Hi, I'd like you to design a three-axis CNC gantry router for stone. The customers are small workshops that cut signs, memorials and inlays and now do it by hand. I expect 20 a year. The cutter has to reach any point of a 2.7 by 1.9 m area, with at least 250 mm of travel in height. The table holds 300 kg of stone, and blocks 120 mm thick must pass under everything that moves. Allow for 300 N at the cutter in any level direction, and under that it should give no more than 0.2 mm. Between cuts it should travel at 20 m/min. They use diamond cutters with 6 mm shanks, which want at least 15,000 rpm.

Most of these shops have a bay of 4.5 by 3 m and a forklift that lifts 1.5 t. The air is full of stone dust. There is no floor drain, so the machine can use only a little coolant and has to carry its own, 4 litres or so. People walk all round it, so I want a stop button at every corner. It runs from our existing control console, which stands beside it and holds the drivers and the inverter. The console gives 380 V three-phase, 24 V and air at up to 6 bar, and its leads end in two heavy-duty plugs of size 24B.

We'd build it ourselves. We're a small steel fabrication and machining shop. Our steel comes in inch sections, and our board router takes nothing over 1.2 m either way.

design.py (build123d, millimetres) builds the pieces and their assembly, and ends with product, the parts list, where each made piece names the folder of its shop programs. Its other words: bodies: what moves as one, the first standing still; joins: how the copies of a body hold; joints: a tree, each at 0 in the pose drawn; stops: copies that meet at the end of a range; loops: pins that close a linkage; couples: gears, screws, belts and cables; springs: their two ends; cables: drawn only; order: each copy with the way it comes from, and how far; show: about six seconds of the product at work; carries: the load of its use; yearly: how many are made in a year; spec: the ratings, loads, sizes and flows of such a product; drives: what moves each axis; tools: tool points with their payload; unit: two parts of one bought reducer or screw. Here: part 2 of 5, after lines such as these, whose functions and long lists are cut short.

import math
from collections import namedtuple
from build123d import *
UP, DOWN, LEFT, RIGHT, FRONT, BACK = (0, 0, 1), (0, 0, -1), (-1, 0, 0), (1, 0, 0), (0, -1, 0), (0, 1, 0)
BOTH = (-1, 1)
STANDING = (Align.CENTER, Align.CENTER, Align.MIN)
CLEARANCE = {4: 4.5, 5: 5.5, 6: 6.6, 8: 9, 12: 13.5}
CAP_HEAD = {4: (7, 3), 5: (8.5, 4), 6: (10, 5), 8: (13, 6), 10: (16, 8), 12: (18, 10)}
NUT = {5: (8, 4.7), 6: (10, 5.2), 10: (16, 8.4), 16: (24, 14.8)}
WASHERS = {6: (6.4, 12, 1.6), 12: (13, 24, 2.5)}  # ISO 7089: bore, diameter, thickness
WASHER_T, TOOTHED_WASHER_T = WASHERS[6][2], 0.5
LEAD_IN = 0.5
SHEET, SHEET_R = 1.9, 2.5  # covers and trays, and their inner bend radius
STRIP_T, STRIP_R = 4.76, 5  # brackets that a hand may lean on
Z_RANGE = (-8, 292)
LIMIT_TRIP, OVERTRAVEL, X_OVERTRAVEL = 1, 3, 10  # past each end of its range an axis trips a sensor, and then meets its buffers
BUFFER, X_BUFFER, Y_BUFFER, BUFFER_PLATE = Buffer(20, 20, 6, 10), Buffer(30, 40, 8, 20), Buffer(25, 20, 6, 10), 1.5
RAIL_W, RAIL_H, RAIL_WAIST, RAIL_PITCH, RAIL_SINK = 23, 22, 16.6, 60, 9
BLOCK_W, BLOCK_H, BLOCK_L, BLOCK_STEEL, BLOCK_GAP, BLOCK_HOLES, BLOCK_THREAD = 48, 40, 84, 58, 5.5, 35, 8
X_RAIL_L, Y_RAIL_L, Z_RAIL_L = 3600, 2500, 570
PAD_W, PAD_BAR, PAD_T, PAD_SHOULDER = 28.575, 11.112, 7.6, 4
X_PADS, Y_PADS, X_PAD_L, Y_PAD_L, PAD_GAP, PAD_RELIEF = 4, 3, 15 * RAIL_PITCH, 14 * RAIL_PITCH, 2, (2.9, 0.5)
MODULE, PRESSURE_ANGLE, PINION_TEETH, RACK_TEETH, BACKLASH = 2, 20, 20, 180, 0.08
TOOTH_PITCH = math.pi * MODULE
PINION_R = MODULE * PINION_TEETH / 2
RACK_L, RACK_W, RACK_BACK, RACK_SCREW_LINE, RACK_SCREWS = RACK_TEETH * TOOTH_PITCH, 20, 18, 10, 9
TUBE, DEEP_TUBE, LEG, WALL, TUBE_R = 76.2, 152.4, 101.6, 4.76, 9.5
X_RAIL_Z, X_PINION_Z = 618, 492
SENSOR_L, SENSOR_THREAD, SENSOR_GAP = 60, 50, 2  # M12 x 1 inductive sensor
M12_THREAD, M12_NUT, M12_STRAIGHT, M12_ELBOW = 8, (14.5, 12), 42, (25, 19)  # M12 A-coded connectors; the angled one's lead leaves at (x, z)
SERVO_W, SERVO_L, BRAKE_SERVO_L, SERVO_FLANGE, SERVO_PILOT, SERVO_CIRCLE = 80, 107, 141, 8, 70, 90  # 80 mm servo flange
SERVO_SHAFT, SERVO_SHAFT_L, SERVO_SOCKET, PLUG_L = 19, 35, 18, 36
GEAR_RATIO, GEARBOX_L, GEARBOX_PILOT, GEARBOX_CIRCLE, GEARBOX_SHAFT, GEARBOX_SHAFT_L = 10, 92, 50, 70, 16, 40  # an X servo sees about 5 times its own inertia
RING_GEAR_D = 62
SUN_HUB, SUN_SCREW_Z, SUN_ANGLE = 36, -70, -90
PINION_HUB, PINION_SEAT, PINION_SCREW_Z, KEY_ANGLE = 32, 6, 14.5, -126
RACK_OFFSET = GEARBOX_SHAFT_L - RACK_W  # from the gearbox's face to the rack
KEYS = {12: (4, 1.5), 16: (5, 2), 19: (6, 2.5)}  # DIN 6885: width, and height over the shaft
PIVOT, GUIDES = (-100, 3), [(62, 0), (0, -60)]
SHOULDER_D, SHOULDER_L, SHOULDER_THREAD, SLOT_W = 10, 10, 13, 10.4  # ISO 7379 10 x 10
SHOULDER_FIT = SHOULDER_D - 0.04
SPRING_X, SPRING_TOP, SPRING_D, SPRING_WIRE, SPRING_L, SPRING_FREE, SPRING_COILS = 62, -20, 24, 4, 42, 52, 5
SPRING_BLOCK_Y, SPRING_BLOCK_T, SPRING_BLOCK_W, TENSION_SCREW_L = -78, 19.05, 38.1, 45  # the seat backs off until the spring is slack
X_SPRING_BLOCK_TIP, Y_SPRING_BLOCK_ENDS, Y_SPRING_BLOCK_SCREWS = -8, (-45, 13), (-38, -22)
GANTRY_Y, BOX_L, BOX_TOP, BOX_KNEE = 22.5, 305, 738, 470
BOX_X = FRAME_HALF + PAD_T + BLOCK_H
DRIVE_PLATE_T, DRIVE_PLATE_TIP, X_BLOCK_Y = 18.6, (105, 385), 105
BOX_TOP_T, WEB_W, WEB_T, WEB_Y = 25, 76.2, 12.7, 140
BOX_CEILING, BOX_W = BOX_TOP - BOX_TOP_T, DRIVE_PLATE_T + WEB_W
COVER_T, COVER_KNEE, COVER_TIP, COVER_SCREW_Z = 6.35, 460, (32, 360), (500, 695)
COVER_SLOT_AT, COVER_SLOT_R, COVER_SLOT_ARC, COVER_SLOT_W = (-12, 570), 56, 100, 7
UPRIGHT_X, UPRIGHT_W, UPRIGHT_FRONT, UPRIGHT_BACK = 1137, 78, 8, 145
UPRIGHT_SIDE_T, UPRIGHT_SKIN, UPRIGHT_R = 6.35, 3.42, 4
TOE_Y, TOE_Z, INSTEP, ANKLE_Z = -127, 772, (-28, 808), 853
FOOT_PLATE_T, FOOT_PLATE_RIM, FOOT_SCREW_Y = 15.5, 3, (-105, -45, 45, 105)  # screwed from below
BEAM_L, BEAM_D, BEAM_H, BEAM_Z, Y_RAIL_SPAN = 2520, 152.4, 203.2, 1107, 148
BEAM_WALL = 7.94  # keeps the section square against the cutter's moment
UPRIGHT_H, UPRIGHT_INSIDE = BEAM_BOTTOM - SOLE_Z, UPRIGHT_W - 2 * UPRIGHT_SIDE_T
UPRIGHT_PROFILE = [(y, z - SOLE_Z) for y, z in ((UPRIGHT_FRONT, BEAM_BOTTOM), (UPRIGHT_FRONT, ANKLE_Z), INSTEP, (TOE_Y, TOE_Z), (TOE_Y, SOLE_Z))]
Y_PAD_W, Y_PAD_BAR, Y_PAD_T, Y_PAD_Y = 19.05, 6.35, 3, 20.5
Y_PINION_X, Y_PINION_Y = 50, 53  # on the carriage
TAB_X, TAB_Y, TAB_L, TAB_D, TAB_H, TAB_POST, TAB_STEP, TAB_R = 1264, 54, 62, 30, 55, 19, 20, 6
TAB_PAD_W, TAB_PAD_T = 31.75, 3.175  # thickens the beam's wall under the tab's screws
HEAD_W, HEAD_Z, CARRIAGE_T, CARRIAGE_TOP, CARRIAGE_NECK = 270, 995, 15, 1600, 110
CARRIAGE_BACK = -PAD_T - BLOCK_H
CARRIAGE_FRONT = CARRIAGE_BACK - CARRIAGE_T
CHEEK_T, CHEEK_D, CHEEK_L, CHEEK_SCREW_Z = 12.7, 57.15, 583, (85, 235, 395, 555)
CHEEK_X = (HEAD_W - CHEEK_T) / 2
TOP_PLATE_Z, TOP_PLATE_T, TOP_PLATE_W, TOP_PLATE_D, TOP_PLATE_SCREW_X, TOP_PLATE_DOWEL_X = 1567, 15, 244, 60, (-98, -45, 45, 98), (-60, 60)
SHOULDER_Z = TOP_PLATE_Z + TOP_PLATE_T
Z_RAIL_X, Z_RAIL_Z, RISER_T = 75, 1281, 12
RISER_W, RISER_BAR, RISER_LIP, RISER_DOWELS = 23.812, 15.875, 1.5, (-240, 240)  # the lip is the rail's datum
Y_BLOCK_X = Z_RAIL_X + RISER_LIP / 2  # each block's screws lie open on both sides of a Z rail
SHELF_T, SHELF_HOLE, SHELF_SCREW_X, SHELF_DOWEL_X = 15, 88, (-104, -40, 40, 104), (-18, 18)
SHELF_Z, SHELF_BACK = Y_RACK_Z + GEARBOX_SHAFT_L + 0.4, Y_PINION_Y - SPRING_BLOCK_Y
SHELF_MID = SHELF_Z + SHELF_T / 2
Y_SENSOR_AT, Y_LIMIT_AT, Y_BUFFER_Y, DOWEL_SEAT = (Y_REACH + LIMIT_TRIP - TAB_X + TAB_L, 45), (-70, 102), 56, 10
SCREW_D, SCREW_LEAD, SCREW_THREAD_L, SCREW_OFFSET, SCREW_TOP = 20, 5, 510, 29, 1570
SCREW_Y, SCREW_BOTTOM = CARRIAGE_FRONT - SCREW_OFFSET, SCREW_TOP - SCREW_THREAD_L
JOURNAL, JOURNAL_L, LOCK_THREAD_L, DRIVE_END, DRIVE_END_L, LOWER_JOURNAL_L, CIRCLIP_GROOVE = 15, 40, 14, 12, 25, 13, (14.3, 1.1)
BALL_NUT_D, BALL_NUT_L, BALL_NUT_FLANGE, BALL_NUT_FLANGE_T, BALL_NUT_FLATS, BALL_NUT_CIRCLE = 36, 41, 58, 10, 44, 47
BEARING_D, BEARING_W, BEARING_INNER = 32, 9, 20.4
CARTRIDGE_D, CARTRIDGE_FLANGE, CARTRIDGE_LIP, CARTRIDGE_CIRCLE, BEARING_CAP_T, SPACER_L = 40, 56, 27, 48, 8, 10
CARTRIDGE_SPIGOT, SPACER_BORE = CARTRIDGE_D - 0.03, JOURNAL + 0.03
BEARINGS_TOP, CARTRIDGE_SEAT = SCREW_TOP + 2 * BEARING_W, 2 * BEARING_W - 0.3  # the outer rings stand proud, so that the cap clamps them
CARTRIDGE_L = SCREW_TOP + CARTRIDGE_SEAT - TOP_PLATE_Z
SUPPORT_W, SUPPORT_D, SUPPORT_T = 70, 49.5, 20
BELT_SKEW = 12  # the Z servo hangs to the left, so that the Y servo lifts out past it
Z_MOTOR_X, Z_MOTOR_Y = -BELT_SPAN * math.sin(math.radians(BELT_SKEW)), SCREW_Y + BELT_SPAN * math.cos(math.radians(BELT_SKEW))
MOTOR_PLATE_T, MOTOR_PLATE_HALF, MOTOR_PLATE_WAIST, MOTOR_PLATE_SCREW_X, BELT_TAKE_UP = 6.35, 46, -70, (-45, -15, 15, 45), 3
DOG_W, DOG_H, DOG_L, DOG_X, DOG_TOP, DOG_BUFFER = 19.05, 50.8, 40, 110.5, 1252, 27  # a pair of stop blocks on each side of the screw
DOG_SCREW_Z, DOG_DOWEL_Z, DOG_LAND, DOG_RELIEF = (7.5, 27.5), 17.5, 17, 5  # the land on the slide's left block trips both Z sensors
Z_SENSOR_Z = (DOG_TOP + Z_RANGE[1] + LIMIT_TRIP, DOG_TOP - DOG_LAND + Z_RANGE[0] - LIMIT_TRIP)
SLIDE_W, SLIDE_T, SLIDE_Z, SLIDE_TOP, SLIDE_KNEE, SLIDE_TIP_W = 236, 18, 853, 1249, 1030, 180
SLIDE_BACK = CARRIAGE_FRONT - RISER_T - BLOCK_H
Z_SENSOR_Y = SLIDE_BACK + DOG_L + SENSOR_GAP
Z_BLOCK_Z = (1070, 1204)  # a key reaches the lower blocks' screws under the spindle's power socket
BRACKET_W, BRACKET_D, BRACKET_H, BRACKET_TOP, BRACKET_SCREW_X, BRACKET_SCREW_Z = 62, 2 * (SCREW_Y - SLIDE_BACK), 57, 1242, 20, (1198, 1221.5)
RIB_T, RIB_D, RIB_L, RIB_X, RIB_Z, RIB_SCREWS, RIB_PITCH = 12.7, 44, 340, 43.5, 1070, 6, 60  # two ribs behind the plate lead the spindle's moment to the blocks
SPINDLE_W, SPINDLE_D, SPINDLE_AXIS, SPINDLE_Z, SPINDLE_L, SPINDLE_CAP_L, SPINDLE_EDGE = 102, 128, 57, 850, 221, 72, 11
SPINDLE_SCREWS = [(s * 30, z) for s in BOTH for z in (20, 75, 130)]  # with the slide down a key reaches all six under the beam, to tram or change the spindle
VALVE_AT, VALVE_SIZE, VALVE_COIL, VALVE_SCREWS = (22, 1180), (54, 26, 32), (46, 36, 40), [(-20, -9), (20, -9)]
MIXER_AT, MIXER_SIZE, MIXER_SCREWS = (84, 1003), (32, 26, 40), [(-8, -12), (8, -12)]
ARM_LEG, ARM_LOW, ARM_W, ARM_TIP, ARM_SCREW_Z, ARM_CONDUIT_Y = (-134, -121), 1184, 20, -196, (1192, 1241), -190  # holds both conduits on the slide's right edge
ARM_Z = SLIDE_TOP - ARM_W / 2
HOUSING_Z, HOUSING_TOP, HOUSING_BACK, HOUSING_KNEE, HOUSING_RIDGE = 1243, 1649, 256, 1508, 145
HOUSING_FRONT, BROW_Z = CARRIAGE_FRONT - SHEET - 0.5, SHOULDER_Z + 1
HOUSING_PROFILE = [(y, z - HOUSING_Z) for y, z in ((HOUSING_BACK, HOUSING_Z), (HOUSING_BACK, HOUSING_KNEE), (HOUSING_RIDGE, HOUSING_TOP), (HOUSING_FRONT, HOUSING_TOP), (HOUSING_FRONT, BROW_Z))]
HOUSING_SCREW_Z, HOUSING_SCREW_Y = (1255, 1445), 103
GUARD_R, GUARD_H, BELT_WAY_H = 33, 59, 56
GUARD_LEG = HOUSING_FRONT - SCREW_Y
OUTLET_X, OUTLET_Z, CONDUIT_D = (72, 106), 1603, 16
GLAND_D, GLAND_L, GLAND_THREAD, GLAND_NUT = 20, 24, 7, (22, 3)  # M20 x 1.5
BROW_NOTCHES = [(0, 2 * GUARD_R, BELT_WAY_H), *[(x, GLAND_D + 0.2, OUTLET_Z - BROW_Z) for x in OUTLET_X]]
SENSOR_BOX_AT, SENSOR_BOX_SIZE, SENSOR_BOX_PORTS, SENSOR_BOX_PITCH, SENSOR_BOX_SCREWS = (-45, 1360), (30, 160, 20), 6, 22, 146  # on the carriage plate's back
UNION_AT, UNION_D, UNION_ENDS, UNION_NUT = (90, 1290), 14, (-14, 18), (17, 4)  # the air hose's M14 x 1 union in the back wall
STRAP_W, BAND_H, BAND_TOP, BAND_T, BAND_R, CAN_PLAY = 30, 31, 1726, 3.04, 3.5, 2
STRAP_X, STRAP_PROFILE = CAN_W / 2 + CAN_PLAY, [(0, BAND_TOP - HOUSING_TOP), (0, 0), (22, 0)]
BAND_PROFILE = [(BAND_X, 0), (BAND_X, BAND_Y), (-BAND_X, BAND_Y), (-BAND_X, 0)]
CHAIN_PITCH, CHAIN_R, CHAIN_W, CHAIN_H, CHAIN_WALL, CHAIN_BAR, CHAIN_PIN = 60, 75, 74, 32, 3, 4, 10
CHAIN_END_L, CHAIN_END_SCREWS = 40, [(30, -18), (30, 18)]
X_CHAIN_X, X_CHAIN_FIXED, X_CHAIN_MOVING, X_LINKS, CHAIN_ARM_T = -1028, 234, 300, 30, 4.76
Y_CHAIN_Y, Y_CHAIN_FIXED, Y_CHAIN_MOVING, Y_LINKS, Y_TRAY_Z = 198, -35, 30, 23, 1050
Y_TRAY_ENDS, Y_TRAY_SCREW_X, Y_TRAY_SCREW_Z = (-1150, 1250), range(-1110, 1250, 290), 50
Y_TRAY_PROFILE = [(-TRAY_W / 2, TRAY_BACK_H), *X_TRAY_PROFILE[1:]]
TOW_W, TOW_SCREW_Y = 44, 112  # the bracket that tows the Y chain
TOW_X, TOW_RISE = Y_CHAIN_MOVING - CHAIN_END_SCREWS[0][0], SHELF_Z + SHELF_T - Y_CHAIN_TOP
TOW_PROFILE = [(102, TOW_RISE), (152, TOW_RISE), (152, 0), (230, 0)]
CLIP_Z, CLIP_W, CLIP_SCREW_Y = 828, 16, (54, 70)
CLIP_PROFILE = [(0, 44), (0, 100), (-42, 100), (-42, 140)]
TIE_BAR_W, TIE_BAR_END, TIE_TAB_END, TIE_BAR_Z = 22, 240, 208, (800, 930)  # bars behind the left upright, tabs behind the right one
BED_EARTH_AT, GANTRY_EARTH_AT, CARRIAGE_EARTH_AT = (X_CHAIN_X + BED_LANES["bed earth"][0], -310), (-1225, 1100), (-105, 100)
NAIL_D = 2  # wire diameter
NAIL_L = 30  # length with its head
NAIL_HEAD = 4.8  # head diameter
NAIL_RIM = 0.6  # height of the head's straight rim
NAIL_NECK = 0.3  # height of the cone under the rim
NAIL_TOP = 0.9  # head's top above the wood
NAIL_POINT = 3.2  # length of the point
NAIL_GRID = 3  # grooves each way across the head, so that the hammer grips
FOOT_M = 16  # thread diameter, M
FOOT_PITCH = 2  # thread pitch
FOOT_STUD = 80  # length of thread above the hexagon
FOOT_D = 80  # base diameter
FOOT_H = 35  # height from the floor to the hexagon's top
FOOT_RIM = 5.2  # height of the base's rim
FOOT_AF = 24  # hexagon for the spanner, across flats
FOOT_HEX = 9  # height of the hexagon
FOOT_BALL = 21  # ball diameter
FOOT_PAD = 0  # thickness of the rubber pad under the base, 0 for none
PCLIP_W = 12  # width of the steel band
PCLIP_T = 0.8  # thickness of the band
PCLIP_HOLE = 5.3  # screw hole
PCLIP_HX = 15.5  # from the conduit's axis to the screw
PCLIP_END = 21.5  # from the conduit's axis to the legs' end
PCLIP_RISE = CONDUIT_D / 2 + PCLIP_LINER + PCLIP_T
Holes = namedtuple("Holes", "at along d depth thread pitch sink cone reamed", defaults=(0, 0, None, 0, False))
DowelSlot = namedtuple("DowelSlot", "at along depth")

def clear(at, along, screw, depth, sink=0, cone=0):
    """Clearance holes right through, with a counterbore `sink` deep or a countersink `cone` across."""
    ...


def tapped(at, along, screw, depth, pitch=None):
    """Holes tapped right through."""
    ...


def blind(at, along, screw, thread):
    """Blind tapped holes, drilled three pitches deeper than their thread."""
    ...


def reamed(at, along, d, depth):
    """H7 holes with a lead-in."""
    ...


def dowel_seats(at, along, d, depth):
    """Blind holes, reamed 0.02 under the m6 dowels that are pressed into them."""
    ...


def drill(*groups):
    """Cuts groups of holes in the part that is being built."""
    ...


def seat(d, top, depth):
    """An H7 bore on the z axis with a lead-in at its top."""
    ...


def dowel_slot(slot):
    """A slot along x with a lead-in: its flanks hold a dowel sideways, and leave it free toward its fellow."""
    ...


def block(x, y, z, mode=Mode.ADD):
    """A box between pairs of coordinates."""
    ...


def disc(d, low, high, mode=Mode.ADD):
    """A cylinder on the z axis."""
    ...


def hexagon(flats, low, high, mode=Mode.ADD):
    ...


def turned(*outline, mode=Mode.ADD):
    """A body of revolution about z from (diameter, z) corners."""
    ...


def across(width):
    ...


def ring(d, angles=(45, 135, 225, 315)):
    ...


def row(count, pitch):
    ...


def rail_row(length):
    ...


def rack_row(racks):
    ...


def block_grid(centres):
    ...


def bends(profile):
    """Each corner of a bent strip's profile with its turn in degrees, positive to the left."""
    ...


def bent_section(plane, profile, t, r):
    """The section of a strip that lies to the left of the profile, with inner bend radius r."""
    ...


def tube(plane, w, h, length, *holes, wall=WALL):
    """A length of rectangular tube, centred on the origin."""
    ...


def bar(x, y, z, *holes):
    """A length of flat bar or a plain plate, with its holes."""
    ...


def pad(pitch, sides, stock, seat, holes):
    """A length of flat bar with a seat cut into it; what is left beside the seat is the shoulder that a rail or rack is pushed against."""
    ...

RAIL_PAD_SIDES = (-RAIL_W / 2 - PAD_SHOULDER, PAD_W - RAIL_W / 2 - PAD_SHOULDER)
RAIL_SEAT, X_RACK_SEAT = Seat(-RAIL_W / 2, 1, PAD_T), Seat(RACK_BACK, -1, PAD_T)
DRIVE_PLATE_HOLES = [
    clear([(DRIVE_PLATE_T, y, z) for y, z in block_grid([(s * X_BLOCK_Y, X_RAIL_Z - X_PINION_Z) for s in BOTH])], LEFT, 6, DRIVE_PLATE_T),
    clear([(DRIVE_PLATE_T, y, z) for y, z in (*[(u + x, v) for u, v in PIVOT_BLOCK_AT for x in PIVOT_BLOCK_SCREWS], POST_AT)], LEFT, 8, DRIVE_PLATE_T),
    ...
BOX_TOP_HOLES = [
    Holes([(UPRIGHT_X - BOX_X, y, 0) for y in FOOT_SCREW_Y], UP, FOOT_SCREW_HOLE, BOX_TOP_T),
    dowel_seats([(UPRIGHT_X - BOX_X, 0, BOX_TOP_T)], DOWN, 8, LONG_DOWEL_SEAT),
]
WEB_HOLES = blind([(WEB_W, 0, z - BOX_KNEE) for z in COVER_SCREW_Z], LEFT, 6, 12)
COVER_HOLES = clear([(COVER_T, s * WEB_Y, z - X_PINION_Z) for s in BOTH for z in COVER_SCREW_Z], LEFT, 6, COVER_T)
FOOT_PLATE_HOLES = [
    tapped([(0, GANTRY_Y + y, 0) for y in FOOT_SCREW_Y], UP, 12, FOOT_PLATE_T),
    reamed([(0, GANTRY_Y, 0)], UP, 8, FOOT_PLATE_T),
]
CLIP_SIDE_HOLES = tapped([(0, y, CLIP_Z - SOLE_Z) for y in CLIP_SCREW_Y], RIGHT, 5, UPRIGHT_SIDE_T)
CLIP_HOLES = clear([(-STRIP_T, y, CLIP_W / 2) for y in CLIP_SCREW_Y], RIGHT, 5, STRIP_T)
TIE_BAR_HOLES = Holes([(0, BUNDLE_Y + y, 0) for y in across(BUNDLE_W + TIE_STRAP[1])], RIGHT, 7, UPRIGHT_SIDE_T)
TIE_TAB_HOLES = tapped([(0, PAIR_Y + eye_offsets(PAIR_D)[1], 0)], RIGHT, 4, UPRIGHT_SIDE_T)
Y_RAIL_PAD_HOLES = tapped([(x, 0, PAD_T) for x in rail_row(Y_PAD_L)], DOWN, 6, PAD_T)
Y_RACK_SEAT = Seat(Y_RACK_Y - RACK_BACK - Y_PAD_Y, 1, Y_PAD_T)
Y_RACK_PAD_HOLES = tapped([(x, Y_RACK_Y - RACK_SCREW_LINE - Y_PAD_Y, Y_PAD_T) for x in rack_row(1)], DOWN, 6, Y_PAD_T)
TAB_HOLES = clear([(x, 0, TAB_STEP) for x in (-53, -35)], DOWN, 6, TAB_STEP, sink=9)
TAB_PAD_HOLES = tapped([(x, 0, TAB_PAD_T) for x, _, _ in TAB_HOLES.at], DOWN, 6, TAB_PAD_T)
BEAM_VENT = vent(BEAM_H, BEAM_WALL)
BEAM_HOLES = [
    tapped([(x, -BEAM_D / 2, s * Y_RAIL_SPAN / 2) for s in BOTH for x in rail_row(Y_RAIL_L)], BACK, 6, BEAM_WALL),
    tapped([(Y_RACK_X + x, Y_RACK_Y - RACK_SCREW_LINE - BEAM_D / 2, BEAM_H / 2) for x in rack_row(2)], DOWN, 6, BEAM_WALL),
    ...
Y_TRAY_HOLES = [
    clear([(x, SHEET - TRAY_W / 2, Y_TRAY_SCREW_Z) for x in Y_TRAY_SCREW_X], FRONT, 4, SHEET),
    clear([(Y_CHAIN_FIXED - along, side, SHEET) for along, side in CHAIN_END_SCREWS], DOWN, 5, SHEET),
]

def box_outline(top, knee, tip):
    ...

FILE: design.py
def make_drive_plate():
    with BuildPart() as part:
        with BuildSketch(Plane.YZ):
            Polygon(*box_outline(BOX_CEILING, BOX_KNEE, DRIVE_PLATE_TIP), align=None)
        extrude(amount=DRIVE_PLATE_T)
        drill(*DRIVE_PLATE_HOLES)
    return part.part


def make_box_top():
    return bar((0, BOX_W), across(BOX_L), (0, BOX_TOP_T), *BOX_TOP_HOLES)


def make_box_web():
    return bar((0, WEB_W), across(WEB_T), (0, BOX_CEILING - BOX_KNEE), WEB_HOLES)


def make_side_cover():
    with BuildPart() as part:
        with BuildSketch(Plane.YZ) as outline:
            Polygon(*box_outline(BOX_TOP, COVER_KNEE, COVER_TIP), align=None)
            fillet(outline.vertices(), 4)
            with BuildLine(mode=Mode.PRIVATE) as arc:
                CenterArc((COVER_SLOT_AT[0], COVER_SLOT_AT[1] - X_PINION_Z), COVER_SLOT_R, -COVER_SLOT_ARC / 2, COVER_SLOT_ARC)
            SlotArc(arc.wire(), COVER_SLOT_W, mode=Mode.SUBTRACT)
        extrude(amount=COVER_T)
        drill(COVER_HOLES)
    return part.part


CHAIN_ARM_HOLES = clear([(side, -along, CHAIN_ARM_T) for along, side in CHAIN_END_SCREWS], DOWN, 5, CHAIN_ARM_T)


def make_x_chain_arm():
    """Welded under the left box's rear web; its origin lies over the X chain's last pin."""
    outer, web, clear_of_box = 22 - BOX_X - BOX_W - X_CHAIN_X, GANTRY_Y + WEB_Y - WEB_T / 2 - X_CHAIN_MOVING, GANTRY_Y + BOX_L / 2 + 5 - X_CHAIN_MOVING
    inner, back = outer + WEB_W - 24, -CHAIN_H / 2 - 2
    with BuildPart() as part:
        with BuildSketch() as outline:
            Polygon((outer, web), (inner, web), (inner, clear_of_box), (CHAIN_W / 2, back - 40), (CHAIN_W / 2, back), (inner, back), (outer, clear_of_box + 30), align=None)
            fillet(outline.vertices(), 4)
        extrude(amount=CHAIN_ARM_T)
        drill(CHAIN_ARM_HOLES)
    return part.part


def make_foot_plate():
    return bar(across(UPRIGHT_W + 2 * FOOT_PLATE_RIM), (TOE_Y - FOOT_PLATE_RIM, UPRIGHT_BACK + FOOT_PLATE_RIM), (0, FOOT_PLATE_T), *FOOT_PLATE_HOLES)


def make_upright_side(*holes):
    with BuildPart() as part:
        with BuildSketch(Plane.YZ) as outline:
            Polygon(*UPRIGHT_PROFILE, (UPRIGHT_BACK, 0), (UPRIGHT_BACK, UPRIGHT_H), align=None)
            for corner, turn in bends(UPRIGHT_PROFILE):
                fillet(outline.vertices().sort_by_distance(corner)[0], UPRIGHT_R + UPRIGHT_SKIN * (turn > 0))
        extrude(amount=UPRIGHT_SIDE_T)
        drill(*holes)
    return part.part


def make_upright_clip_side():
    return make_upright_side(CLIP_SIDE_HOLES)


def make_upright_front():
    with BuildPart() as part:
        extrude(bent_section(Plane.YZ, UPRIGHT_PROFILE, UPRIGHT_SKIN, UPRIGHT_R), UPRIGHT_INSIDE / 2, both=True)
    return part.part


def make_upright_back():
    return bar(across(UPRIGHT_INSIDE), (-UPRIGHT_SKIN, 0), (0, UPRIGHT_H))


def make_beam():
    return tube(Plane.YZ, BEAM_D, BEAM_H, BEAM_L, BEAM_VENT, *BEAM_HOLES, wall=BEAM_WALL)


def make_beam_cap():
    with BuildPart() as part:
        with BuildSketch(Plane.YZ):
            RectangleRounded(BEAM_D, BEAM_H, TUBE_R)
        extrude(amount=WALL)
    return part.part


def make_y_rail_pad():
    return pad(Y_PAD_L, RAIL_PAD_SIDES, PAD_BAR, RAIL_SEAT, Y_RAIL_PAD_HOLES)


def make_y_rack_pad():
    return pad(RACK_L, across(Y_PAD_W), Y_PAD_BAR, Y_RACK_SEAT, Y_RACK_PAD_HOLES)


def make_tab_pad():
    return bar((-TAB_L, BEAM_L / 2 - TAB_X), across(TAB_PAD_W), (0, TAB_PAD_T), TAB_PAD_HOLES)


def make_tie_bar():
    return bar((0, UPRIGHT_SIDE_T), (UPRIGHT_BACK, TIE_BAR_END), across(TIE_BAR_W), TIE_BAR_HOLES)


def make_tie_tab():
    return bar((0, UPRIGHT_SIDE_T), (UPRIGHT_BACK, TIE_TAB_END), across(TIE_BAR_W), TIE_TAB_HOLES)


def make_end_tab():
    """Its post stops the carriage; its low step trips the Y home sensor, which needs steel for its full range."""
    with BuildPart() as part:
        with BuildSketch(Plane.XZ) as outline:
            Polygon((-TAB_L, 0), (0, 0), (0, TAB_H), (-TAB_POST, TAB_H), (-TAB_POST, TAB_STEP), (-TAB_L, TAB_STEP), align=None)
            fillet(outline.vertices().sort_by_distance((-TAB_POST, TAB_STEP))[0], TAB_R)
            fillet(outline.vertices().group_by(Axis.Y)[-1], TAB_R / 2)
        extrude(amount=TAB_D / 2, both=True)
        drill(TAB_HOLES)
    return part.part


def make_y_tray():
    with BuildPart() as part:
        extrude(bent_section(Plane.YZ.offset(Y_TRAY_ENDS[0]), Y_TRAY_PROFILE, SHEET, SHEET_R), Y_TRAY_ENDS[1] - Y_TRAY_ENDS[0], RIGHT)
        drill(*Y_TRAY_HOLES)
    return part.part


def make_hose_clip():
    with BuildPart() as part:
        extrude(bent_section(Plane.XY, CLIP_PROFILE, STRIP_T, STRIP_R), CLIP_W, UP)
        drill(CLIP_HOLES)
    return part.part


# ---------------------------------------------------------------- carriage

def on_front(points):
    return [(x, -CARRIAGE_T, z - HEAD_Z) for x, z in points]


def on_back(points):
    return [(x, 0, z - HEAD_Z) for x, z in points]


Y_BLOCKS = [(i * Y_BLOCK_X, BEAM_Z + j * Y_RAIL_SPAN / 2) for j in BOTH for i in BOTH]
LOWER_STOP_Z = DOG_TOP - 2 * DOG_H + Z_RANGE[0] - OVERTRAVEL - BUFFER.height
CARRIAGE_HOLES = {
    "blocks": clear(on_front(block_grid(Y_BLOCKS)), BACK, 6, CARRIAGE_T, sink=6.4),
    "shelf": clear(on_front((x, SHELF_MID) for x in SHELF_SCREW_X), BACK, 6, CARRIAGE_T, sink=6.4),
    "shelf dowels": dowel_seats(on_back((x, SHELF_MID) for x in SHELF_DOWEL_X), FRONT, 6, DOWEL_SEAT),
    "rails": tapped(on_front((s * Z_RAIL_X, Z_RAIL_Z + z) for s in BOTH for z in rail_row(Z_RAIL_L)), BACK, 6, CARRIAGE_T),
    "support": tapped(on_front((s * (SUPPORT_W / 2 - 9), SCREW_BOTTOM - SUPPORT_T / 2) for s in BOTH), BACK, 6, CARRIAGE_T),
    "riser dowels": dowel_seats(on_front((s * Z_RAIL_X, Z_RAIL_Z + z) for s in BOTH for z in RISER_DOWELS), BACK, 6, DOWEL_SEAT),
    "stop": tapped(on_front((s * DOG_X, LOWER_STOP_Z + z) for s in BOTH for z in DOG_SCREW_Z), BACK, 6, CARRIAGE_T),
    "stop dowels": dowel_seats(on_front((s * DOG_X, LOWER_STOP_Z + DOG_DOWEL_Z) for s in BOTH), BACK, 6, DOWEL_SEAT),
    "sensor": tapped(on_back((-DOG_X, z) for z in Z_SENSOR_Z), FRONT, 12, CARRIAGE_T, pitch=1),
    "sensor box": blind(on_back((SENSOR_BOX_AT[0], SENSOR_BOX_AT[1] + z) for z in across(SENSOR_BOX_SCREWS)), FRONT, 4, 10),
    "cheeks": clear([(s * CHEEK_X, 0, z) for s in BOTH for z in CHEEK_SCREW_Z], FRONT, 6, CARRIAGE_T),
    "top plate": clear(on_back((x, SHOULDER_Z - TOP_PLATE_T / 2) for x in TOP_PLATE_SCREW_X), FRONT, 6, CARRIAGE_T),
    "top dowels": dowel_seats(on_front((x, SHOULDER_Z - TOP_PLATE_T / 2) for x in TOP_PLATE_DOWEL_X), BACK, 6, DOWEL_SEAT),
    "motor plate": blind([(x, -CARRIAGE_T / 2, CARRIAGE_TOP - HEAD_Z) for x in MOTOR_PLATE_SCREW_X], DOWN, 6, 16),
    "left side": blind([(-HEAD_W / 2, -CARRIAGE_T / 2, z - HEAD_Z) for z in HOUSING_SCREW_Z], RIGHT, 5, 12),
    "right side": blind([(HEAD_W / 2, -CARRIAGE_T / 2, z - HEAD_Z) for z in HOUSING_SCREW_Z], LEFT, 5, 12),
}
CHEEK_HOLES = blind([(0, 0, z) for z in CHEEK_SCREW_Z], FRONT, 6, 17)
RISER_HOLES = [clear([(x, 0, RISER_T) for x in rail_row(Z_RAIL_L)], DOWN, 6, RISER_T), reamed([(RISER_DOWELS[0], 0, RISER_T)], DOWN, 6, RISER_T)]
RISER_SLOT = DowelSlot((RISER_DOWELS[1], 0, RISER_T), DOWN, RISER_T)
TOP_PLATE_HOLES = [
    tapped([(x, y, TOP_PLATE_T) for x, y in ring(CARTRIDGE_CIRCLE)], DOWN, 4, TOP_PLATE_T),
    tapped([(s * DOG_X, SCREW_OFFSET - DOG_BUFFER, TOP_PLATE_T) for s in BOTH], DOWN, BUFFER.stud, TOP_PLATE_T),
    blind([(x, SCREW_OFFSET, TOP_PLATE_T / 2) for x in TOP_PLATE_SCREW_X], FRONT, 6, 17),
    reamed([(TOP_PLATE_DOWEL_X[0], SCREW_OFFSET, TOP_PLATE_T / 2)], FRONT, 6, 12),
]
TOP_PLATE_SLOT = DowelSlot((TOP_PLATE_DOWEL_X[1], SCREW_OFFSET, TOP_PLATE_T / 2), FRONT, TOP_PLATE_HOLES[-1].depth)
TOW_SCREWS = [(s * TOW_W / 4, TOW_SCREW_Y) for s in BOTH]
SHELF_HOLES = [
    tapped([(Y_PINION_X + x, Y_PINION_Y - y, 0) for x, y in (PIVOT, *GUIDES)], UP, 8, SHELF_T),
    tapped([(*Y_SENSOR_AT, 0), (*Y_LIMIT_AT, 0)], UP, 12, SHELF_T, pitch=1),
    tapped([(TOW_X + x, y, 0) for x, y in TOW_SCREWS], UP, 5, SHELF_T),
    blind([(x, CARRIAGE_BACK, SHELF_T / 2) for x in SHELF_SCREW_X], BACK, 6, 13),
    reamed([(SHELF_DOWEL_X[0], CARRIAGE_BACK, SHELF_T / 2)], BACK, 6, 12),
    blind([(Y_PINION_X + SPRING_X + x, SHELF_BACK, SHELF_T / 2) for x in Y_SPRING_BLOCK_SCREWS], FRONT, 6, 13),
    *[blind([(s * HEAD_W / 2, Y_BUFFER_Y, SHELF_T / 2)], (-s, 0, 0), Y_BUFFER.stud, Y_BUFFER.stud_l) for s in BOTH],
    *[blind([(s * HEAD_W / 2, HOUSING_SCREW_Y, SHELF_T / 2)], (-s, 0, 0), 5, 13) for s in BOTH],
    blind([(*CARRIAGE_EARTH_AT, SHELF_T)], DOWN, 4, 8),
]
SHELF_SLOT = DowelSlot((SHELF_DOWEL_X[1], CARRIAGE_BACK, SHELF_T / 2), BACK, SHELF_HOLES[4].depth)
MOTOR_PLATE_HOLES = clear([(x - Z_MOTOR_X, CARRIAGE_BACK - CARRIAGE_T / 2 - Z_MOTOR_Y, MOTOR_PLATE_T) for x in MOTOR_PLATE_SCREW_X], DOWN, 6, MOTOR_PLATE_T)
CARTRIDGE_HOLES = clear([(x, y, CARTRIDGE_L) for x, y in ring(CARTRIDGE_CIRCLE)], DOWN, 4, CARTRIDGE_L - TOP_PLATE_T)
BEARING_CAP_HOLES = clear([(x, y, BEARING_CAP_T) for x, y in ring(CARTRIDGE_CIRCLE)], DOWN, 4, BEARING_CAP_T)
SUPPORT_HOLES = clear([(x, SCREW_OFFSET - SUPPORT_D, SUPPORT_T / 2) for x, _, _ in CARRIAGE_HOLES["support"].at], BACK, 6, SUPPORT_D, sink=11)
DOG_HOLES = [
    clear([(0, DOG_RELIEF - DOG_L, z) for z in DOG_SCREW_Z], BACK, 6, DOG_L - DOG_RELIEF, sink=6),
    blind([(0, -DOG_BUFFER, DOG_H)], DOWN, BUFFER.stud, BUFFER.stud_l + 1.5),
    reamed([(0, 0, DOG_DOWEL_Z)], FRONT, 6, 12),
]
HOUSING_SIDE_SCREWS = [*[(CARRIAGE_BACK - CARRIAGE_T / 2, z) for z in HOUSING_SCREW_Z], (HOUSING_SCREW_Y, SHELF_MID)]
HOUSING_SIDE_HOLES = [
    clear([(SHEET, y, z - HOUSING_Z) for y, z in HOUSING_SIDE_SCREWS], LEFT, 5, SHEET),
    clear([(SHEET, Y_BUFFER_Y, SHELF_MID - HOUSING_Z)], LEFT, 6, SHEET),
]
UNION_HOLE = Holes([(UNION_AT[0], HOUSING_BACK, UNION_AT[1] - HOUSING_Z)], FRONT, UNION_D + 0.5, SHEET)
OUTLET_HOLES = Holes([(x, HOUSING_FRONT, OUTLET_Z - HOUSING_Z) for x in OUTLET_X], BACK, GLAND_D + 0.5, SHEET)
TOW_HOLES = [
    clear([(x, y, TOW_RISE + STRIP_T) for x, y in TOW_SCREWS], DOWN, 5, STRIP_T),
    clear([(0, Y_CHAIN_Y + side, STRIP_T) for _, side in CHAIN_END_SCREWS], DOWN, 5, STRIP_T),
]


def make_carriage_plate():
    shoulder = SHOULDER_Z - HEAD_Z
    with BuildPart() as part:
        with BuildSketch(Plane.XZ) as outline:
            Rectangle(HEAD_W, shoulder, align=(Align.CENTER, Align.MIN))
            Rectangle(CARRIAGE_NECK, CARRIAGE_TOP - HEAD_Z, align=(Align.CENTER, Align.MIN))  # carries the Z motor
            fillet(outline.vertices().sort_by_distance((0, shoulder))[:2], 7)
        extrude(amount=CARRIAGE_T)
        drill(*CARRIAGE_HOLES.values())
    return part.part


def make_cheek():
    return bar(across(CHEEK_T), (-CHEEK_D, 0), (0, CHEEK_L), CHEEK_HOLES)


def make_rail_riser():
    edge = RAIL_W / 2 + RISER_LIP - RISER_W
    with BuildPart() as part:
        block(across(Z_RAIL_L), (edge, edge + RISER_W), (0, RISER_BAR))
        block(across(Z_RAIL_L), (edge, RAIL_W / 2), (RISER_T, RISER_BAR), Mode.SUBTRACT)
        drill(*RISER_HOLES)
        dowel_slot(RISER_SLOT)
    return part.part


def make_top_plate():
    with BuildPart() as part:
        block(across(TOP_PLATE_W), (SCREW_OFFSET - TOP_PLATE_D, SCREW_OFFSET), (0, TOP_PLATE_T))
        seat(CARTRIDGE_D, TOP_PLATE_T, TOP_PLATE_T)
        drill(*TOP_PLATE_HOLES)
        dowel_slot(TOP_PLATE_SLOT)
    return part.part


def shelf_outline(front=CARRIAGE_BACK):
    with BuildSketch() as outline:
        with Locations((0, front)):
            Rectangle(HEAD_W, SHELF_BACK - front, align=(Align.CENTER, Align.MIN))
        with Locations((Y_PINION_X, Y_PINION_Y)):  # the gearbox swings in this hole
            Circle(SHELF_HOLE / 2, mode=Mode.SUBTRACT)
        with Locations((Y_PINION_X + SPRING_X, SHELF_BACK)):  # room for the spring
            RectangleRounded(SPRING_D + 4, 2 * (SPRING_TOP - SPRING_BLOCK_Y + 3), 3, mode=Mode.SUBTRACT)
        with Locations((-DOG_X, Z_SENSOR_Y + SENSOR_L - M12_THREAD + M12_ELBOW[1])):  # the lower Z sensor's lead and its plug pass here
            Circle(9, mode=Mode.SUBTRACT)
    return outline.sketch


def make_shelf():
    with BuildPart() as part:
        extrude(shelf_outline(), SHELF_T)
        drill(*SHELF_HOLES)
        dowel_slot(SHELF_SLOT)
    return part.part


def make_z_motor_plate():
    half, front, back = MOTOR_PLATE_HALF, CARRIAGE_FRONT - Z_MOTOR_Y, CARRIAGE_BACK - Z_MOTOR_Y
    left, right = [x - Z_MOTOR_X for x in across(CARRIAGE_NECK)]
    with BuildPart() as part:
        with BuildSketch() as outline:
            Polygon((left, front), (right, front), (right, back), (half, MOTOR_PLATE_WAIST), (half, half), (-half, half), (-half, MOTOR_PLATE_WAIST), (left, back), align=None)
            fillet(outline.vertices(), 3)
            SlotCenterToCenter(BELT_TAKE_UP, SERVO_PILOT + 0.5, rotation=90 + BELT_SKEW, mode=Mode.SUBTRACT)  # the motor slides back to tighten the belt
            with Locations(*ring(SERVO_CIRCLE)):
                SlotCenterToCenter(BELT_TAKE_UP, CLEARANCE[6], rotation=90 + BELT_SKEW, mode=Mode.SUBTRACT)
        extrude(amount=MOTOR_PLATE_T)
        drill(MOTOR_PLATE_HOLES)
    return part.part


def make_bearing_cartridge():
    with BuildPart() as part:
        disc(CARTRIDGE_SPIGOT, 0, TOP_PLATE_T)
        chamfer(part.edges().sort_by(Axis.Z)[0], LEAD_IN)
        disc(CARTRIDGE_FLANGE, TOP_PLATE_T, CARTRIDGE_L)
        disc(CARTRIDGE_LIP, 0, CARTRIDGE_L, Mode.SUBTRACT)
        seat(BEARING_D, CARTRIDGE_L, CARTRIDGE_SEAT)  # two 7002, back to back
        drill(CARTRIDGE_HOLES)
    return part.part

def make_bearing_cap():
    with BuildPart() as part:
        disc(CARTRIDGE_FLANGE, 0, BEARING_CAP_T)
        chamfer(part.edges().sort_by(Axis.Z)[-1], LEAD_IN)
        disc(CARTRIDGE_LIP, 0, BEARING_CAP_T, Mode.SUBTRACT)
        drill(BEARING_CAP_HOLES)
    return part.part


def make_bearing_spacer():
    with BuildPart() as part:
        disc(SCREW_D, 0, SPACER_L)
        seat(SPACER_BORE, SPACER_L, SPACER_L)
    return part.part


def make_lower_support():
    with BuildPart() as part:
        block(across(SUPPORT_W), (SCREW_OFFSET - SUPPORT_D, SCREW_OFFSET), (0, SUPPORT_T))
        seat(BEARING_D, SUPPORT_T, SUPPORT_T)  # the 6002 floats in this bore
        drill(SUPPORT_HOLES)
    return part.part


def make_z_stop_block():
    with BuildPart() as part:
        block(across(DOG_W), (-DOG_L, 0), (0, DOG_H))
        block(across(DOG_W), (-DOG_L, DOG_RELIEF - DOG_L), (0, DOG_H - DOG_LAND), Mode.SUBTRACT)
        drill(*DOG_HOLES)
    return part.part


def make_y_tow_bracket():
    with BuildPart() as part:
        extrude(bent_section(Plane.YZ, TOW_PROFILE, STRIP_T, STRIP_R), TOW_W / 2, both=True)
        drill(*TOW_HOLES)
    return part.part


def make_housing_wrap():
    with BuildPart() as part:
        extrude(bent_section(Plane.YZ, HOUSING_PROFILE, SHEET, SHEET_R), HEAD_W / 2, both=True)
        for x, width, height in BROW_NOTCHES:
            block((x - width / 2, x + width / 2), (HOUSING_FRONT, HOUSING_FRONT + SHEET), (0, BROW_Z + height - HOUSING_Z), Mode.SUBTRACT)
        drill(OUTLET_HOLES, UNION_HOLE)
    return part.part


def make_housing_side():
    with BuildPart() as part:
        with BuildSketch(Plane.YZ) as outline:
            Polygon(*HOUSING_PROFILE[:-1], (HOUSING_FRONT, 0), align=None)
            fillet(outline.vertices().sort_by(Axis.Y)[2:], SHEET_R + SHEET)
        extrude(amount=SHEET)
        drill(*HOUSING_SIDE_HOLES)
    return part.part


def guard_outline(radius):
    with BuildSketch() as outline:
        with BuildLine():
            Polyline((radius, 0), (radius, GUARD_LEG), (-radius, GUARD_LEG), (-radius, 0))
            CenterArc((0, 0), radius, 180, 180)
        make_face()
    return outline.sketch


def make_pulley_guard():
    with BuildPart() as part:
        extrude(guard_outline(GUARD_R + SHEET), GUARD_H, UP)
        extrude(guard_outline(GUARD_R), GUARD_H, UP, mode=Mode.SUBTRACT)
    return part.part


def make_guard_lid():
    with BuildPart() as part:
        extrude(guard_outline(GUARD_R + SHEET), SHEET, UP)
    return part.part


def make_can_band():
    with BuildPart() as part:
        extrude(bent_section(Plane.XY, BAND_PROFILE, BAND_T, BAND_R), BAND_H, UP)
    return part.part


def make_band_strap():
    with BuildPart() as part:
        extrude(bent_section(Plane.XZ, STRAP_PROFILE, BAND_T, BAND_R), STRAP_W / 2, both=True)
    return part.part


# ---------------------------------------------------------------- slide

Z_BLOCKS = [(s * Z_RAIL_X, z) for s in BOTH for z in Z_BLOCK_Z]
BRACKET_SCREWS = [(s * BRACKET_SCREW_X, z) for s in BOTH for z in BRACKET_SCREW_Z]
BALL_NUT_SCREWS = ring(BALL_NUT_CIRCLE, (0, 45, 135, 180, 225, 315))
MIST_SCREWS = [(at[0] + x, at[1] + z) for at, screws in ((VALVE_AT, VALVE_SCREWS), (MIXER_AT, MIXER_SCREWS)) for x, z in screws]
SLIDE_HOLES = {
    "blocks": clear([(x, -SLIDE_T, z - SLIDE_Z) for x, z in block_grid(Z_BLOCKS)], BACK, 6, SLIDE_T, sink=9),
    "bracket": clear([(x, -SLIDE_T, z - SLIDE_Z) for x, z in BRACKET_SCREWS], BACK, 6, SLIDE_T, sink=8),
    "mist": tapped([(x, -SLIDE_T, z - SLIDE_Z) for x, z in MIST_SCREWS], BACK, 4, SLIDE_T),
    "spindle": clear([(x, 0, SPINDLE_Z + z - SLIDE_Z) for x, z in SPINDLE_SCREWS], FRONT, 8, SLIDE_T, sink=10),
    "ribs": blind([(s * RIB_X, 0, RIB_Z + z - SLIDE_Z) for s in BOTH for z in row(RIB_SCREWS, RIB_PITCH)], FRONT, 6, 12.5),
    "dog": blind([(s * DOG_X, 0, DOG_TOP - DOG_H + z - SLIDE_Z) for s in BOTH for z in DOG_SCREW_Z], FRONT, 6, 12.5),
    "dog dowels": dowel_seats([(s * DOG_X, 0, DOG_TOP - DOG_H + DOG_DOWEL_Z - SLIDE_Z) for s in BOTH], FRONT, 6, DOWEL_SEAT),
    "arm": blind([(SLIDE_W / 2, sum(ARM_LEG) / 2 - SLIDE_BACK, z - SLIDE_Z) for z in ARM_SCREW_Z], LEFT, 4, 13),
}
RIB_HOLES = clear([(0, -RIB_D, z) for z in row(RIB_SCREWS, RIB_PITCH)], BACK, 6, RIB_D)
ARM_HOLES = [clear([(STRIP_T, sum(ARM_LEG) / 2, z - ARM_Z) for z in ARM_SCREW_Z], LEFT, 4, STRIP_T), clear([(STRIP_T, ARM_CONDUIT_Y + PCLIP_HX, 0)], LEFT, 5, STRIP_T)]
BRACKET_HOLES = [
    blind([(x, y, 0) for x, y in BALL_NUT_SCREWS], DOWN, 6, 12),
    blind([(x, -BRACKET_D / 2, z - BRACKET_TOP) for x, z in BRACKET_SCREWS], BACK, 6, 12),
]


def make_spindle_plate():
    half = [(SLIDE_TIP_W / 2, 0), (SLIDE_W / 2, SLIDE_KNEE - SLIDE_Z), (SLIDE_W / 2, SLIDE_TOP - SLIDE_Z)]
    with BuildPart() as part:
        with BuildSketch(Plane.XZ) as outline:
            Polygon(*half, *[(-x, z) for x, z in half[::-1]], align=None)
            corners = outline.vertices().group_by(Axis.Y)
            fillet(corners[0] + corners[-1], 3)
        extrude(amount=SLIDE_T)
        drill(*SLIDE_HOLES.values())
    return part.part


def make_slide_rib():
    return bar(across(RIB_T), (-RIB_D, 0), across(RIB_L), RIB_HOLES)


def make_conduit_arm():
    (front, back), (under, top), low = ARM_LEG, across(ARM_W), ARM_LOW - ARM_Z
    with BuildPart() as part:
        with BuildSketch(Plane.YZ) as outline:
            Polygon((front, low), (back, low), (back, top), (ARM_TIP, top), (ARM_TIP, under), (front, under), align=None)
            fillet(outline.vertices(), 3)
        extrude(amount=STRIP_T)
        drill(*ARM_HOLES)
    return part.part


def make_nut_bracket():
    with BuildPart() as part:
        block(across(BRACKET_W), across(BRACKET_D), (-BRACKET_H, 0))
        seat(BALL_NUT_D, 0, BRACKET_H)
        drill(*BRACKET_HOLES)
    return part.part


# ---------------------------------------------------------------- bought: fasteners

def make_cap_screw(d, length):
    """ISO 4762."""
    head, key = CAP_HEAD[d]
    with BuildPart() as part:
        turned((0, -length), (d - 1.2, -length), (d, 0.6 - length), (d, 0), (head, 0), (head, 0.9 * d), (0.9 * head, d), (0, d))
        hexagon(key, 0.45 * d, d, Mode.SUBTRACT)
    return part.part


def make_button_screw(d, length):
    """ISO 7380."""
    head, key, height = {4: (7.6, 2.5, 2.2), 5: (9.5, 3, 2.75), 6: (10.5, 4, 3.3)}[d]
    with BuildPart() as part:
        turned((0, -length), (d - 1.2, -length), (d, 0.6 - length), (d, 0), (head, 0), (head, height), (0, height))
        fillet(part.edges().sort_by(Axis.Z)[-1], 0.85 * height)
        hexagon(key, 0.4 * height, height, Mode.SUBTRACT)
    return part.part


def make_countersunk_screw(length):
    """ISO 10642 M6."""
    with BuildPart() as part:
        turned((0, -length), (4.8, -length), (6, 0.6 - length), (6, -3.7), (13.4, 0), (0, 0))
        hexagon(4, -2.6, 0, Mode.SUBTRACT)
    return part.part


def make_tension_screw():
    """ISO 4017 M10, threaded up to its head."""
    flats, height = NUT[10][0], 6.4
    with BuildPart() as part:
        hexagon(flats, 0, height)
        turned((0, 0), (flats + 3.5 * height, 0), (flats, height), (0, height), mode=Mode.INTERSECT)
        turned((0, -TENSION_SCREW_L), (8.8, -TENSION_SCREW_L), (10, 0.6 - TENSION_SCREW_L), (10, 0), (0, 0))
    return part.part


def make_set_screw():
    """ISO 4026 M5 x 6."""
    with BuildPart() as part:
        turned((0, -6), (3.8, -6), (5, -5.4), (5, 0), (0, 0))
        hexagon(2.5, -2.6, 0, Mode.SUBTRACT)
    return part.part


def make_nut(d, size=None):
    flats, height = size or NUT[d]
    with BuildPart() as part:
        hexagon(flats, 0, height)
        turned((d, 0), (flats, 0), (flats + 1.7 * height, height / 2), (flats, height), (d, height), mode=Mode.INTERSECT)
    return part.part


def make_lock_nut(d):
    """ISO 7040."""
    collar, height = {5: (7.5, 6.2), 6: (9.4, 7)}[d]
    with BuildPart() as part:
        add(make_nut(d))
        turned((d, NUT[d][1]), (collar, NUT[d][1]), (collar, height - 0.6), (collar - 1.2, height), (d, height))
    return part.part


def make_washer(d):
    """ISO 7089."""
    bore, outside, t = WASHERS[d]
    with BuildPart() as part:
        disc(outside, 0, t)
        disc(bore, 0, t, Mode.SUBTRACT)
    return part.part


def make_toothed_washer():
    """DIN 6797 A M4, pressed flat."""
    with BuildPart() as part:
        with BuildSketch():
            Circle(4)
            Circle(2.15, mode=Mode.SUBTRACT)
            with PolarLocations(4, 8):
                Rectangle(2, 1, mode=Mode.SUBTRACT)
        extrude(amount=TOOTHED_WASHER_T)
    return part.part


def make_nail():
    under = NAIL_TOP - NAIL_RIM - NAIL_NECK  # where the head ends and the plain wire begins
    with BuildPart() as nail:
        with BuildSketch(Plane.XY.offset(NAIL_TOP - NAIL_L)):
            Rectangle(0.1 * NAIL_D, 0.1 * NAIL_D)
        with BuildSketch(Plane.XY.offset(NAIL_TOP - NAIL_L + NAIL_POINT)):
            Rectangle(1.01 * NAIL_D, 1.01 * NAIL_D)
        loft()  # four flats, pinched from the round wire
        with Locations((0, 0, NAIL_TOP - NAIL_L)):
            Cylinder(NAIL_D / 2, NAIL_POINT, align=STANDING, mode=Mode.INTERSECT)
        with Locations((0, 0, under)):
            Cylinder(NAIL_D / 2, under - NAIL_TOP + NAIL_L - NAIL_POINT, align=(Align.CENTER, Align.CENTER, Align.MAX))
            Cone(NAIL_D / 2, NAIL_HEAD / 2, NAIL_NECK, align=STANDING)
        with Locations((0, 0, NAIL_TOP)):
            Cylinder(NAIL_HEAD / 2, NAIL_RIM, align=(Align.CENTER, Align.CENTER, Align.MAX))
        for groove in row(NAIL_GRID, NAIL_HEAD / (NAIL_GRID + 1)):
            with Locations((groove, 0, NAIL_TOP)):
                Box(0.06 * NAIL_HEAD, NAIL_HEAD, 0.1 * NAIL_D, mode=Mode.SUBTRACT)
            with Locations((0, groove, NAIL_TOP)):
                Box(NAIL_HEAD, 0.06 * NAIL_HEAD, 0.1 * NAIL_D, mode=Mode.SUBTRACT)
    return nail.part


def make_dowel(d, length):
    """ISO 2338."""
    with BuildPart() as part:
        disc(d, 0, length)
        chamfer(part.edges().filter_by(GeomType.CIRCLE), d / 10)
    return part.part


def make_shoulder_screw():
    shoulder, top = SHOULDER_FIT, SHOULDER_L + 7
    with BuildPart() as part:
        turned((0, -SHOULDER_THREAD), (6.5, -SHOULDER_THREAD), (8, 0.75 - SHOULDER_THREAD), (8, -2.8), (6.25, -2.8), (6.25, 0), (shoulder, 0),
               (shoulder, SHOULDER_L), (16, SHOULDER_L), (16, top - 0.6), (14.8, top), (0, top))
        hexagon(5, top - 4.2, top, Mode.SUBTRACT)
    return part.part


def make_circlip():
    """DIN 471 15 x 1."""
    inner = CIRCLIP_GROOVE[0] / 2
    with BuildPart() as part:
        with BuildSketch():
            with Locations((0, 0.4)):
                Circle(inner + 1.8)
            with Locations((0, -inner)):
                RectangleRounded(10, 6, 1)
            Circle(inner, mode=Mode.SUBTRACT)
            Rectangle(3.3, 2 * inner, align=(Align.CENTER, Align.MAX), mode=Mode.SUBTRACT)
            with Locations(*[(s * 3.3, -8.4) for s in BOTH]):
                Circle(0.85, mode=Mode.SUBTRACT)
        extrude(amount=1)
    return part.part


def make_foot_stud():
    ball = FOOT_PAD + 3 + FOOT_BALL / 2 - FOOT_H
    with BuildPart() as stud:
        Cylinder(FOOT_M / 2, FOOT_STUD, align=(Align.CENTER, Align.CENTER, Align.MIN))
        chamfer(stud.edges().sort_by(Axis.Z)[-1], FOOT_PITCH * 0.6)
        with BuildSketch():
            RegularPolygon(FOOT_AF / 2, 6, major_radius=False)
        extrude(amount=-FOOT_HEX)
        with Locations((0, 0, ball)):
            Sphere(FOOT_BALL / 2)
            Cylinder(FOOT_BALL * 0.29, -FOOT_HEX - ball, align=(Align.CENTER, Align.CENTER, Align.MIN))
    return stud.part


def make_foot_base():
    floor = -FOOT_H
    ball = floor + FOOT_PAD + 3 + FOOT_BALL / 2
    top = ball + FOOT_BALL * 0.24  # the socket closes over the ball and holds it
    with BuildPart() as base:
        with BuildSketch(Plane.XZ):
            with BuildLine():
                Polyline((0, floor + FOOT_PAD), (FOOT_D / 2, floor + FOOT_PAD), (FOOT_D / 2, floor + FOOT_PAD + FOOT_RIM), (FOOT_BALL * 0.85, top - FOOT_BALL * 0.2), (FOOT_BALL * 0.72, top), (0, top), close=True)
            make_face()
        revolve(axis=Axis.Z)
        fillet(base.edges().filter_by(GeomType.CIRCLE).group_by(SortBy.RADIUS)[-1].sort_by(Axis.Z)[-1], FOOT_RIM * 0.4)
        if FOOT_PAD:  # the rubber pad, set in a little from the rim
            with Locations((0, 0, floor)):
                Cylinder(FOOT_D / 2 - 1, FOOT_PAD, align=(Align.CENTER, Align.CENTER, Align.MIN))
        with Locations((0, 0, ball)):
            Sphere(FOOT_BALL / 2 + 0.1, mode=Mode.SUBTRACT)
    return base.part


def make_buffer_stud(size):
    with BuildPart() as part:
        disc(size.stud, 0, size.stud_l)
        chamfer(part.edges().group_by(Axis.Z)[-1], size.stud / 10)
        disc(size.d - 2, -BUFFER_PLATE, 0)
    return part.part


def make_buffer(size):
    with BuildPart() as part:
        disc(size.d, -size.height, 0)
        fillet(part.edges().group_by(Axis.Z)[0], size.d / 10)
        disc(size.d - 2, -BUFFER_PLATE, 0, Mode.SUBTRACT)  # it is cast round the stud's plate
    return part.part


def make_conduit_clip():
    with BuildPart() as part:
        with BuildSketch(Plane.XZ):
            Rectangle(PCLIP_END, 2 * PCLIP_T, align=Align.MIN)
            with Locations((0, PCLIP_RISE)):
                Circle(PCLIP_RISE)
                Circle(CONDUIT_D / 2, mode=Mode.SUBTRACT)
        extrude(amount=PCLIP_W / 2, both=True)
        fillet(part.edges().filter_by(Axis.Z).group_by(Axis.X)[-1], 0.4 * PCLIP_W)
        drill(Holes([(PCLIP_HX, 0, 0)], UP, PCLIP_HOLE, 2 * PCLIP_T))
    return part.part


# ---------------------------------------------------------------- bought: guides and drives

def rail_section(play=0):
    w, n, h = RAIL_W / 2 + play, RAIL_WAIST / 2 + play, RAIL_H
    half = [(w, 0), (w, 0.45 * h), (n, 0.58 * h), (n, 0.68 * h), (w, 0.8 * h), (w, h - 1 + play), (w - 1, h + play)]
    with BuildSketch(Plane.YZ) as section:
        Polygon(*half, *[(-y, z) for y, z in half[::-1]], align=None)
    return section.sketch


def rail_holes(length):
    return Holes([(x, 0, RAIL_H) for x in rail_row(length)], DOWN, 7, RAIL_H, sink=(11, RAIL_SINK))


def make_rail(length):
    with BuildPart() as part:
        extrude(rail_section(), length / 2, both=True)
        drill(rail_holes(length))
    return part.part


BLOCK_THREADS = tapped([(x, y, BLOCK_H) for x, y in block_grid([(0, 0)])], DOWN, 6, BLOCK_THREAD)


def make_rail_block():
    with BuildPart() as part:
        block(across(BLOCK_STEEL), across(BLOCK_W), (BLOCK_GAP, BLOCK_H))
        chamfer(part.edges().filter_by(Axis.X).group_by(Axis.Z)[-1], 0.8)
        block(across(BLOCK_L - 4), across(BLOCK_W - 1.5), (BLOCK_GAP, BLOCK_H - 1.5))  # ball returns
        block(across(BLOCK_L), across(BLOCK_W - 3), (BLOCK_GAP, BLOCK_H - 3))  # wipers
        extrude(rail_section(0.05), BLOCK_L / 2, both=True, mode=Mode.SUBTRACT)
        with Locations(Plane((BLOCK_L / 2, 0, BLOCK_H - 9), z_dir=RIGHT)):  # grease nipple
            Cylinder(4, 4, align=STANDING)
            Cylinder(3, 11, align=STANDING)
        drill(BLOCK_THREADS)
    return part.part


RACK_HOLES = clear([(x, RACK_SCREW_LINE, RACK_W) for x in rack_row(1)], DOWN, 6, RACK_W, sink=7)


def make_rack():
    """The pitch line is the x axis and the teeth point to -y; each end is cut through a gap, so that lengths butt."""
    lean, root = math.tan(math.radians(PRESSURE_ANGLE)), 1.25 * MODULE
    wide, narrow = TOOTH_PITCH / 4 + root * lean, TOOTH_PITCH / 4 - MODULE * lean
    teeth = [(x + u, v) for x in row(RACK_TEETH, TOOTH_PITCH) for u, v in ((-wide, root), (-narrow, -MODULE), (narrow, -MODULE), (wide, root))]
    with BuildPart() as part:
        extrude(Face(Wire.make_polygon([(-RACK_L / 2, RACK_BACK), (-RACK_L / 2, root), *teeth, (RACK_L / 2, root), (RACK_L / 2, RACK_BACK)])), RACK_W, UP)
        drill(RACK_HOLES)
    return part.part


def keyed_shaft(d, low, high):
    """A shaft end with its parallel key toward +x."""
    width, proud = KEYS[d]
    turned((0, low), (d, low), (d, high - LEAD_IN), (d - 2 * LEAD_IN, high), (0, high))
    with BuildSketch(Plane.YZ) as key:
        with Locations((0, (low + high - 1) / 2)):
            SlotOverall(high - low - 2, width, rotation=90)
    extrude(key.sketch, d / 2 + proud)


def keyed_bore(d, low, high):
    width, proud = KEYS[d]
    turned((0, low), (d + 2 * LEAD_IN, low), (d, low + LEAD_IN), (d, high), (0, high), mode=Mode.SUBTRACT)
    block((0, d / 2 + proud + 0.3), across(width), (low, high), Mode.SUBTRACT)


def set_screw_hole(hub, bore, z):
    return tapped([(hub / 2, 0, z)], LEFT, 5, (hub - bore) / 2 - KEYS[bore][1])


PINION_THREAD = set_screw_hole(PINION_HUB, GEARBOX_SHAFT, PINION_SCREW_Z)
SUN_THREAD = set_screw_hole(SUN_HUB, SERVO_SHAFT, SUN_SCREW_Z)


def make_pinion():
    base, root, tip = PINION_R * math.cos(math.radians(PRESSURE_ANGLE)), PINION_R - 1.25 * MODULE, PINION_R + MODULE

    def involute(r):
        angle = math.acos(min(base / r, 1))
        return math.tan(angle) - angle

    def flank(tooth, side, r):
        angle = tooth * math.tau / PINION_TEETH + side * ((TOOTH_PITCH / 2 - BACKLASH) / (2 * PINION_R) + involute(PINION_R) - involute(r))
        return r * math.cos(angle), r * math.sin(angle)

    radii = [base + (tip - base) * (k / 4) ** 1.5 for k in range(5)]
    with BuildPart() as part:
        with BuildSketch(Plane.XY.offset(RACK_OFFSET)):
            with BuildLine():
                for k in range(PINION_TEETH):
                    for side in BOTH:
                        Spline(*[flank(k, side, r) for r in radii])
                    Line(flank(k, -1, tip), flank(k, 1, tip))
                    Polyline(flank(k, 1, base), flank(k, 1, root), flank(k + 1, -1, root), flank(k + 1, -1, base))
            make_face()
        extrude(amount=RACK_W, dir=UP)
        disc(PINION_HUB, PINION_SEAT, RACK_OFFSET)
        keyed_bore(GEARBOX_SHAFT, PINION_SEAT, GEARBOX_SHAFT_L)
        drill(PINION_THREAD)
    return part.part


GEARBOX_THREADS = [
    tapped([(x, y, 0) for x, y in ring(GEARBOX_CIRCLE)], DOWN, 6, 12),
    tapped([(x, y, -GEARBOX_L) for x, y in ring(SERVO_CIRCLE)], UP, 6, 14),
]


def make_gearbox_housing():
    with BuildPart() as part:
        turned((0, -55), (SERVO_W - 1, -55), (SERVO_W - 1, 0), (GEARBOX_PILOT - 0.03, 0), (GEARBOX_PILOT - 0.03, 4), (GEARBOX_PILOT - 1, 4.5), (0, 4.5))
        with BuildSketch(Plane.XY.offset(-GEARBOX_L)):  # motor adaptor
            RectangleRounded(SERVO_W, SERVO_W, 8)
        extrude(amount=GEARBOX_L - 55)
        turned((0, -GEARBOX_L), (SERVO_PILOT, -GEARBOX_L), (SERVO_PILOT, 4 - GEARBOX_L), (SUN_HUB + 1, 4 - GEARBOX_L), (SUN_HUB + 1, -51), (RING_GEAR_D, -51), (RING_GEAR_D, -19.9),
               (25.1, -19.9), (25.1, 4.5), (0, 4.5), mode=Mode.SUBTRACT)
        drill(*GEARBOX_THREADS)
        drill(Holes([(0, -SERVO_W / 2, SUN_SCREW_Z)], BACK, 8, SERVO_W / 2))  # access to the hub's set screw
    return part.part
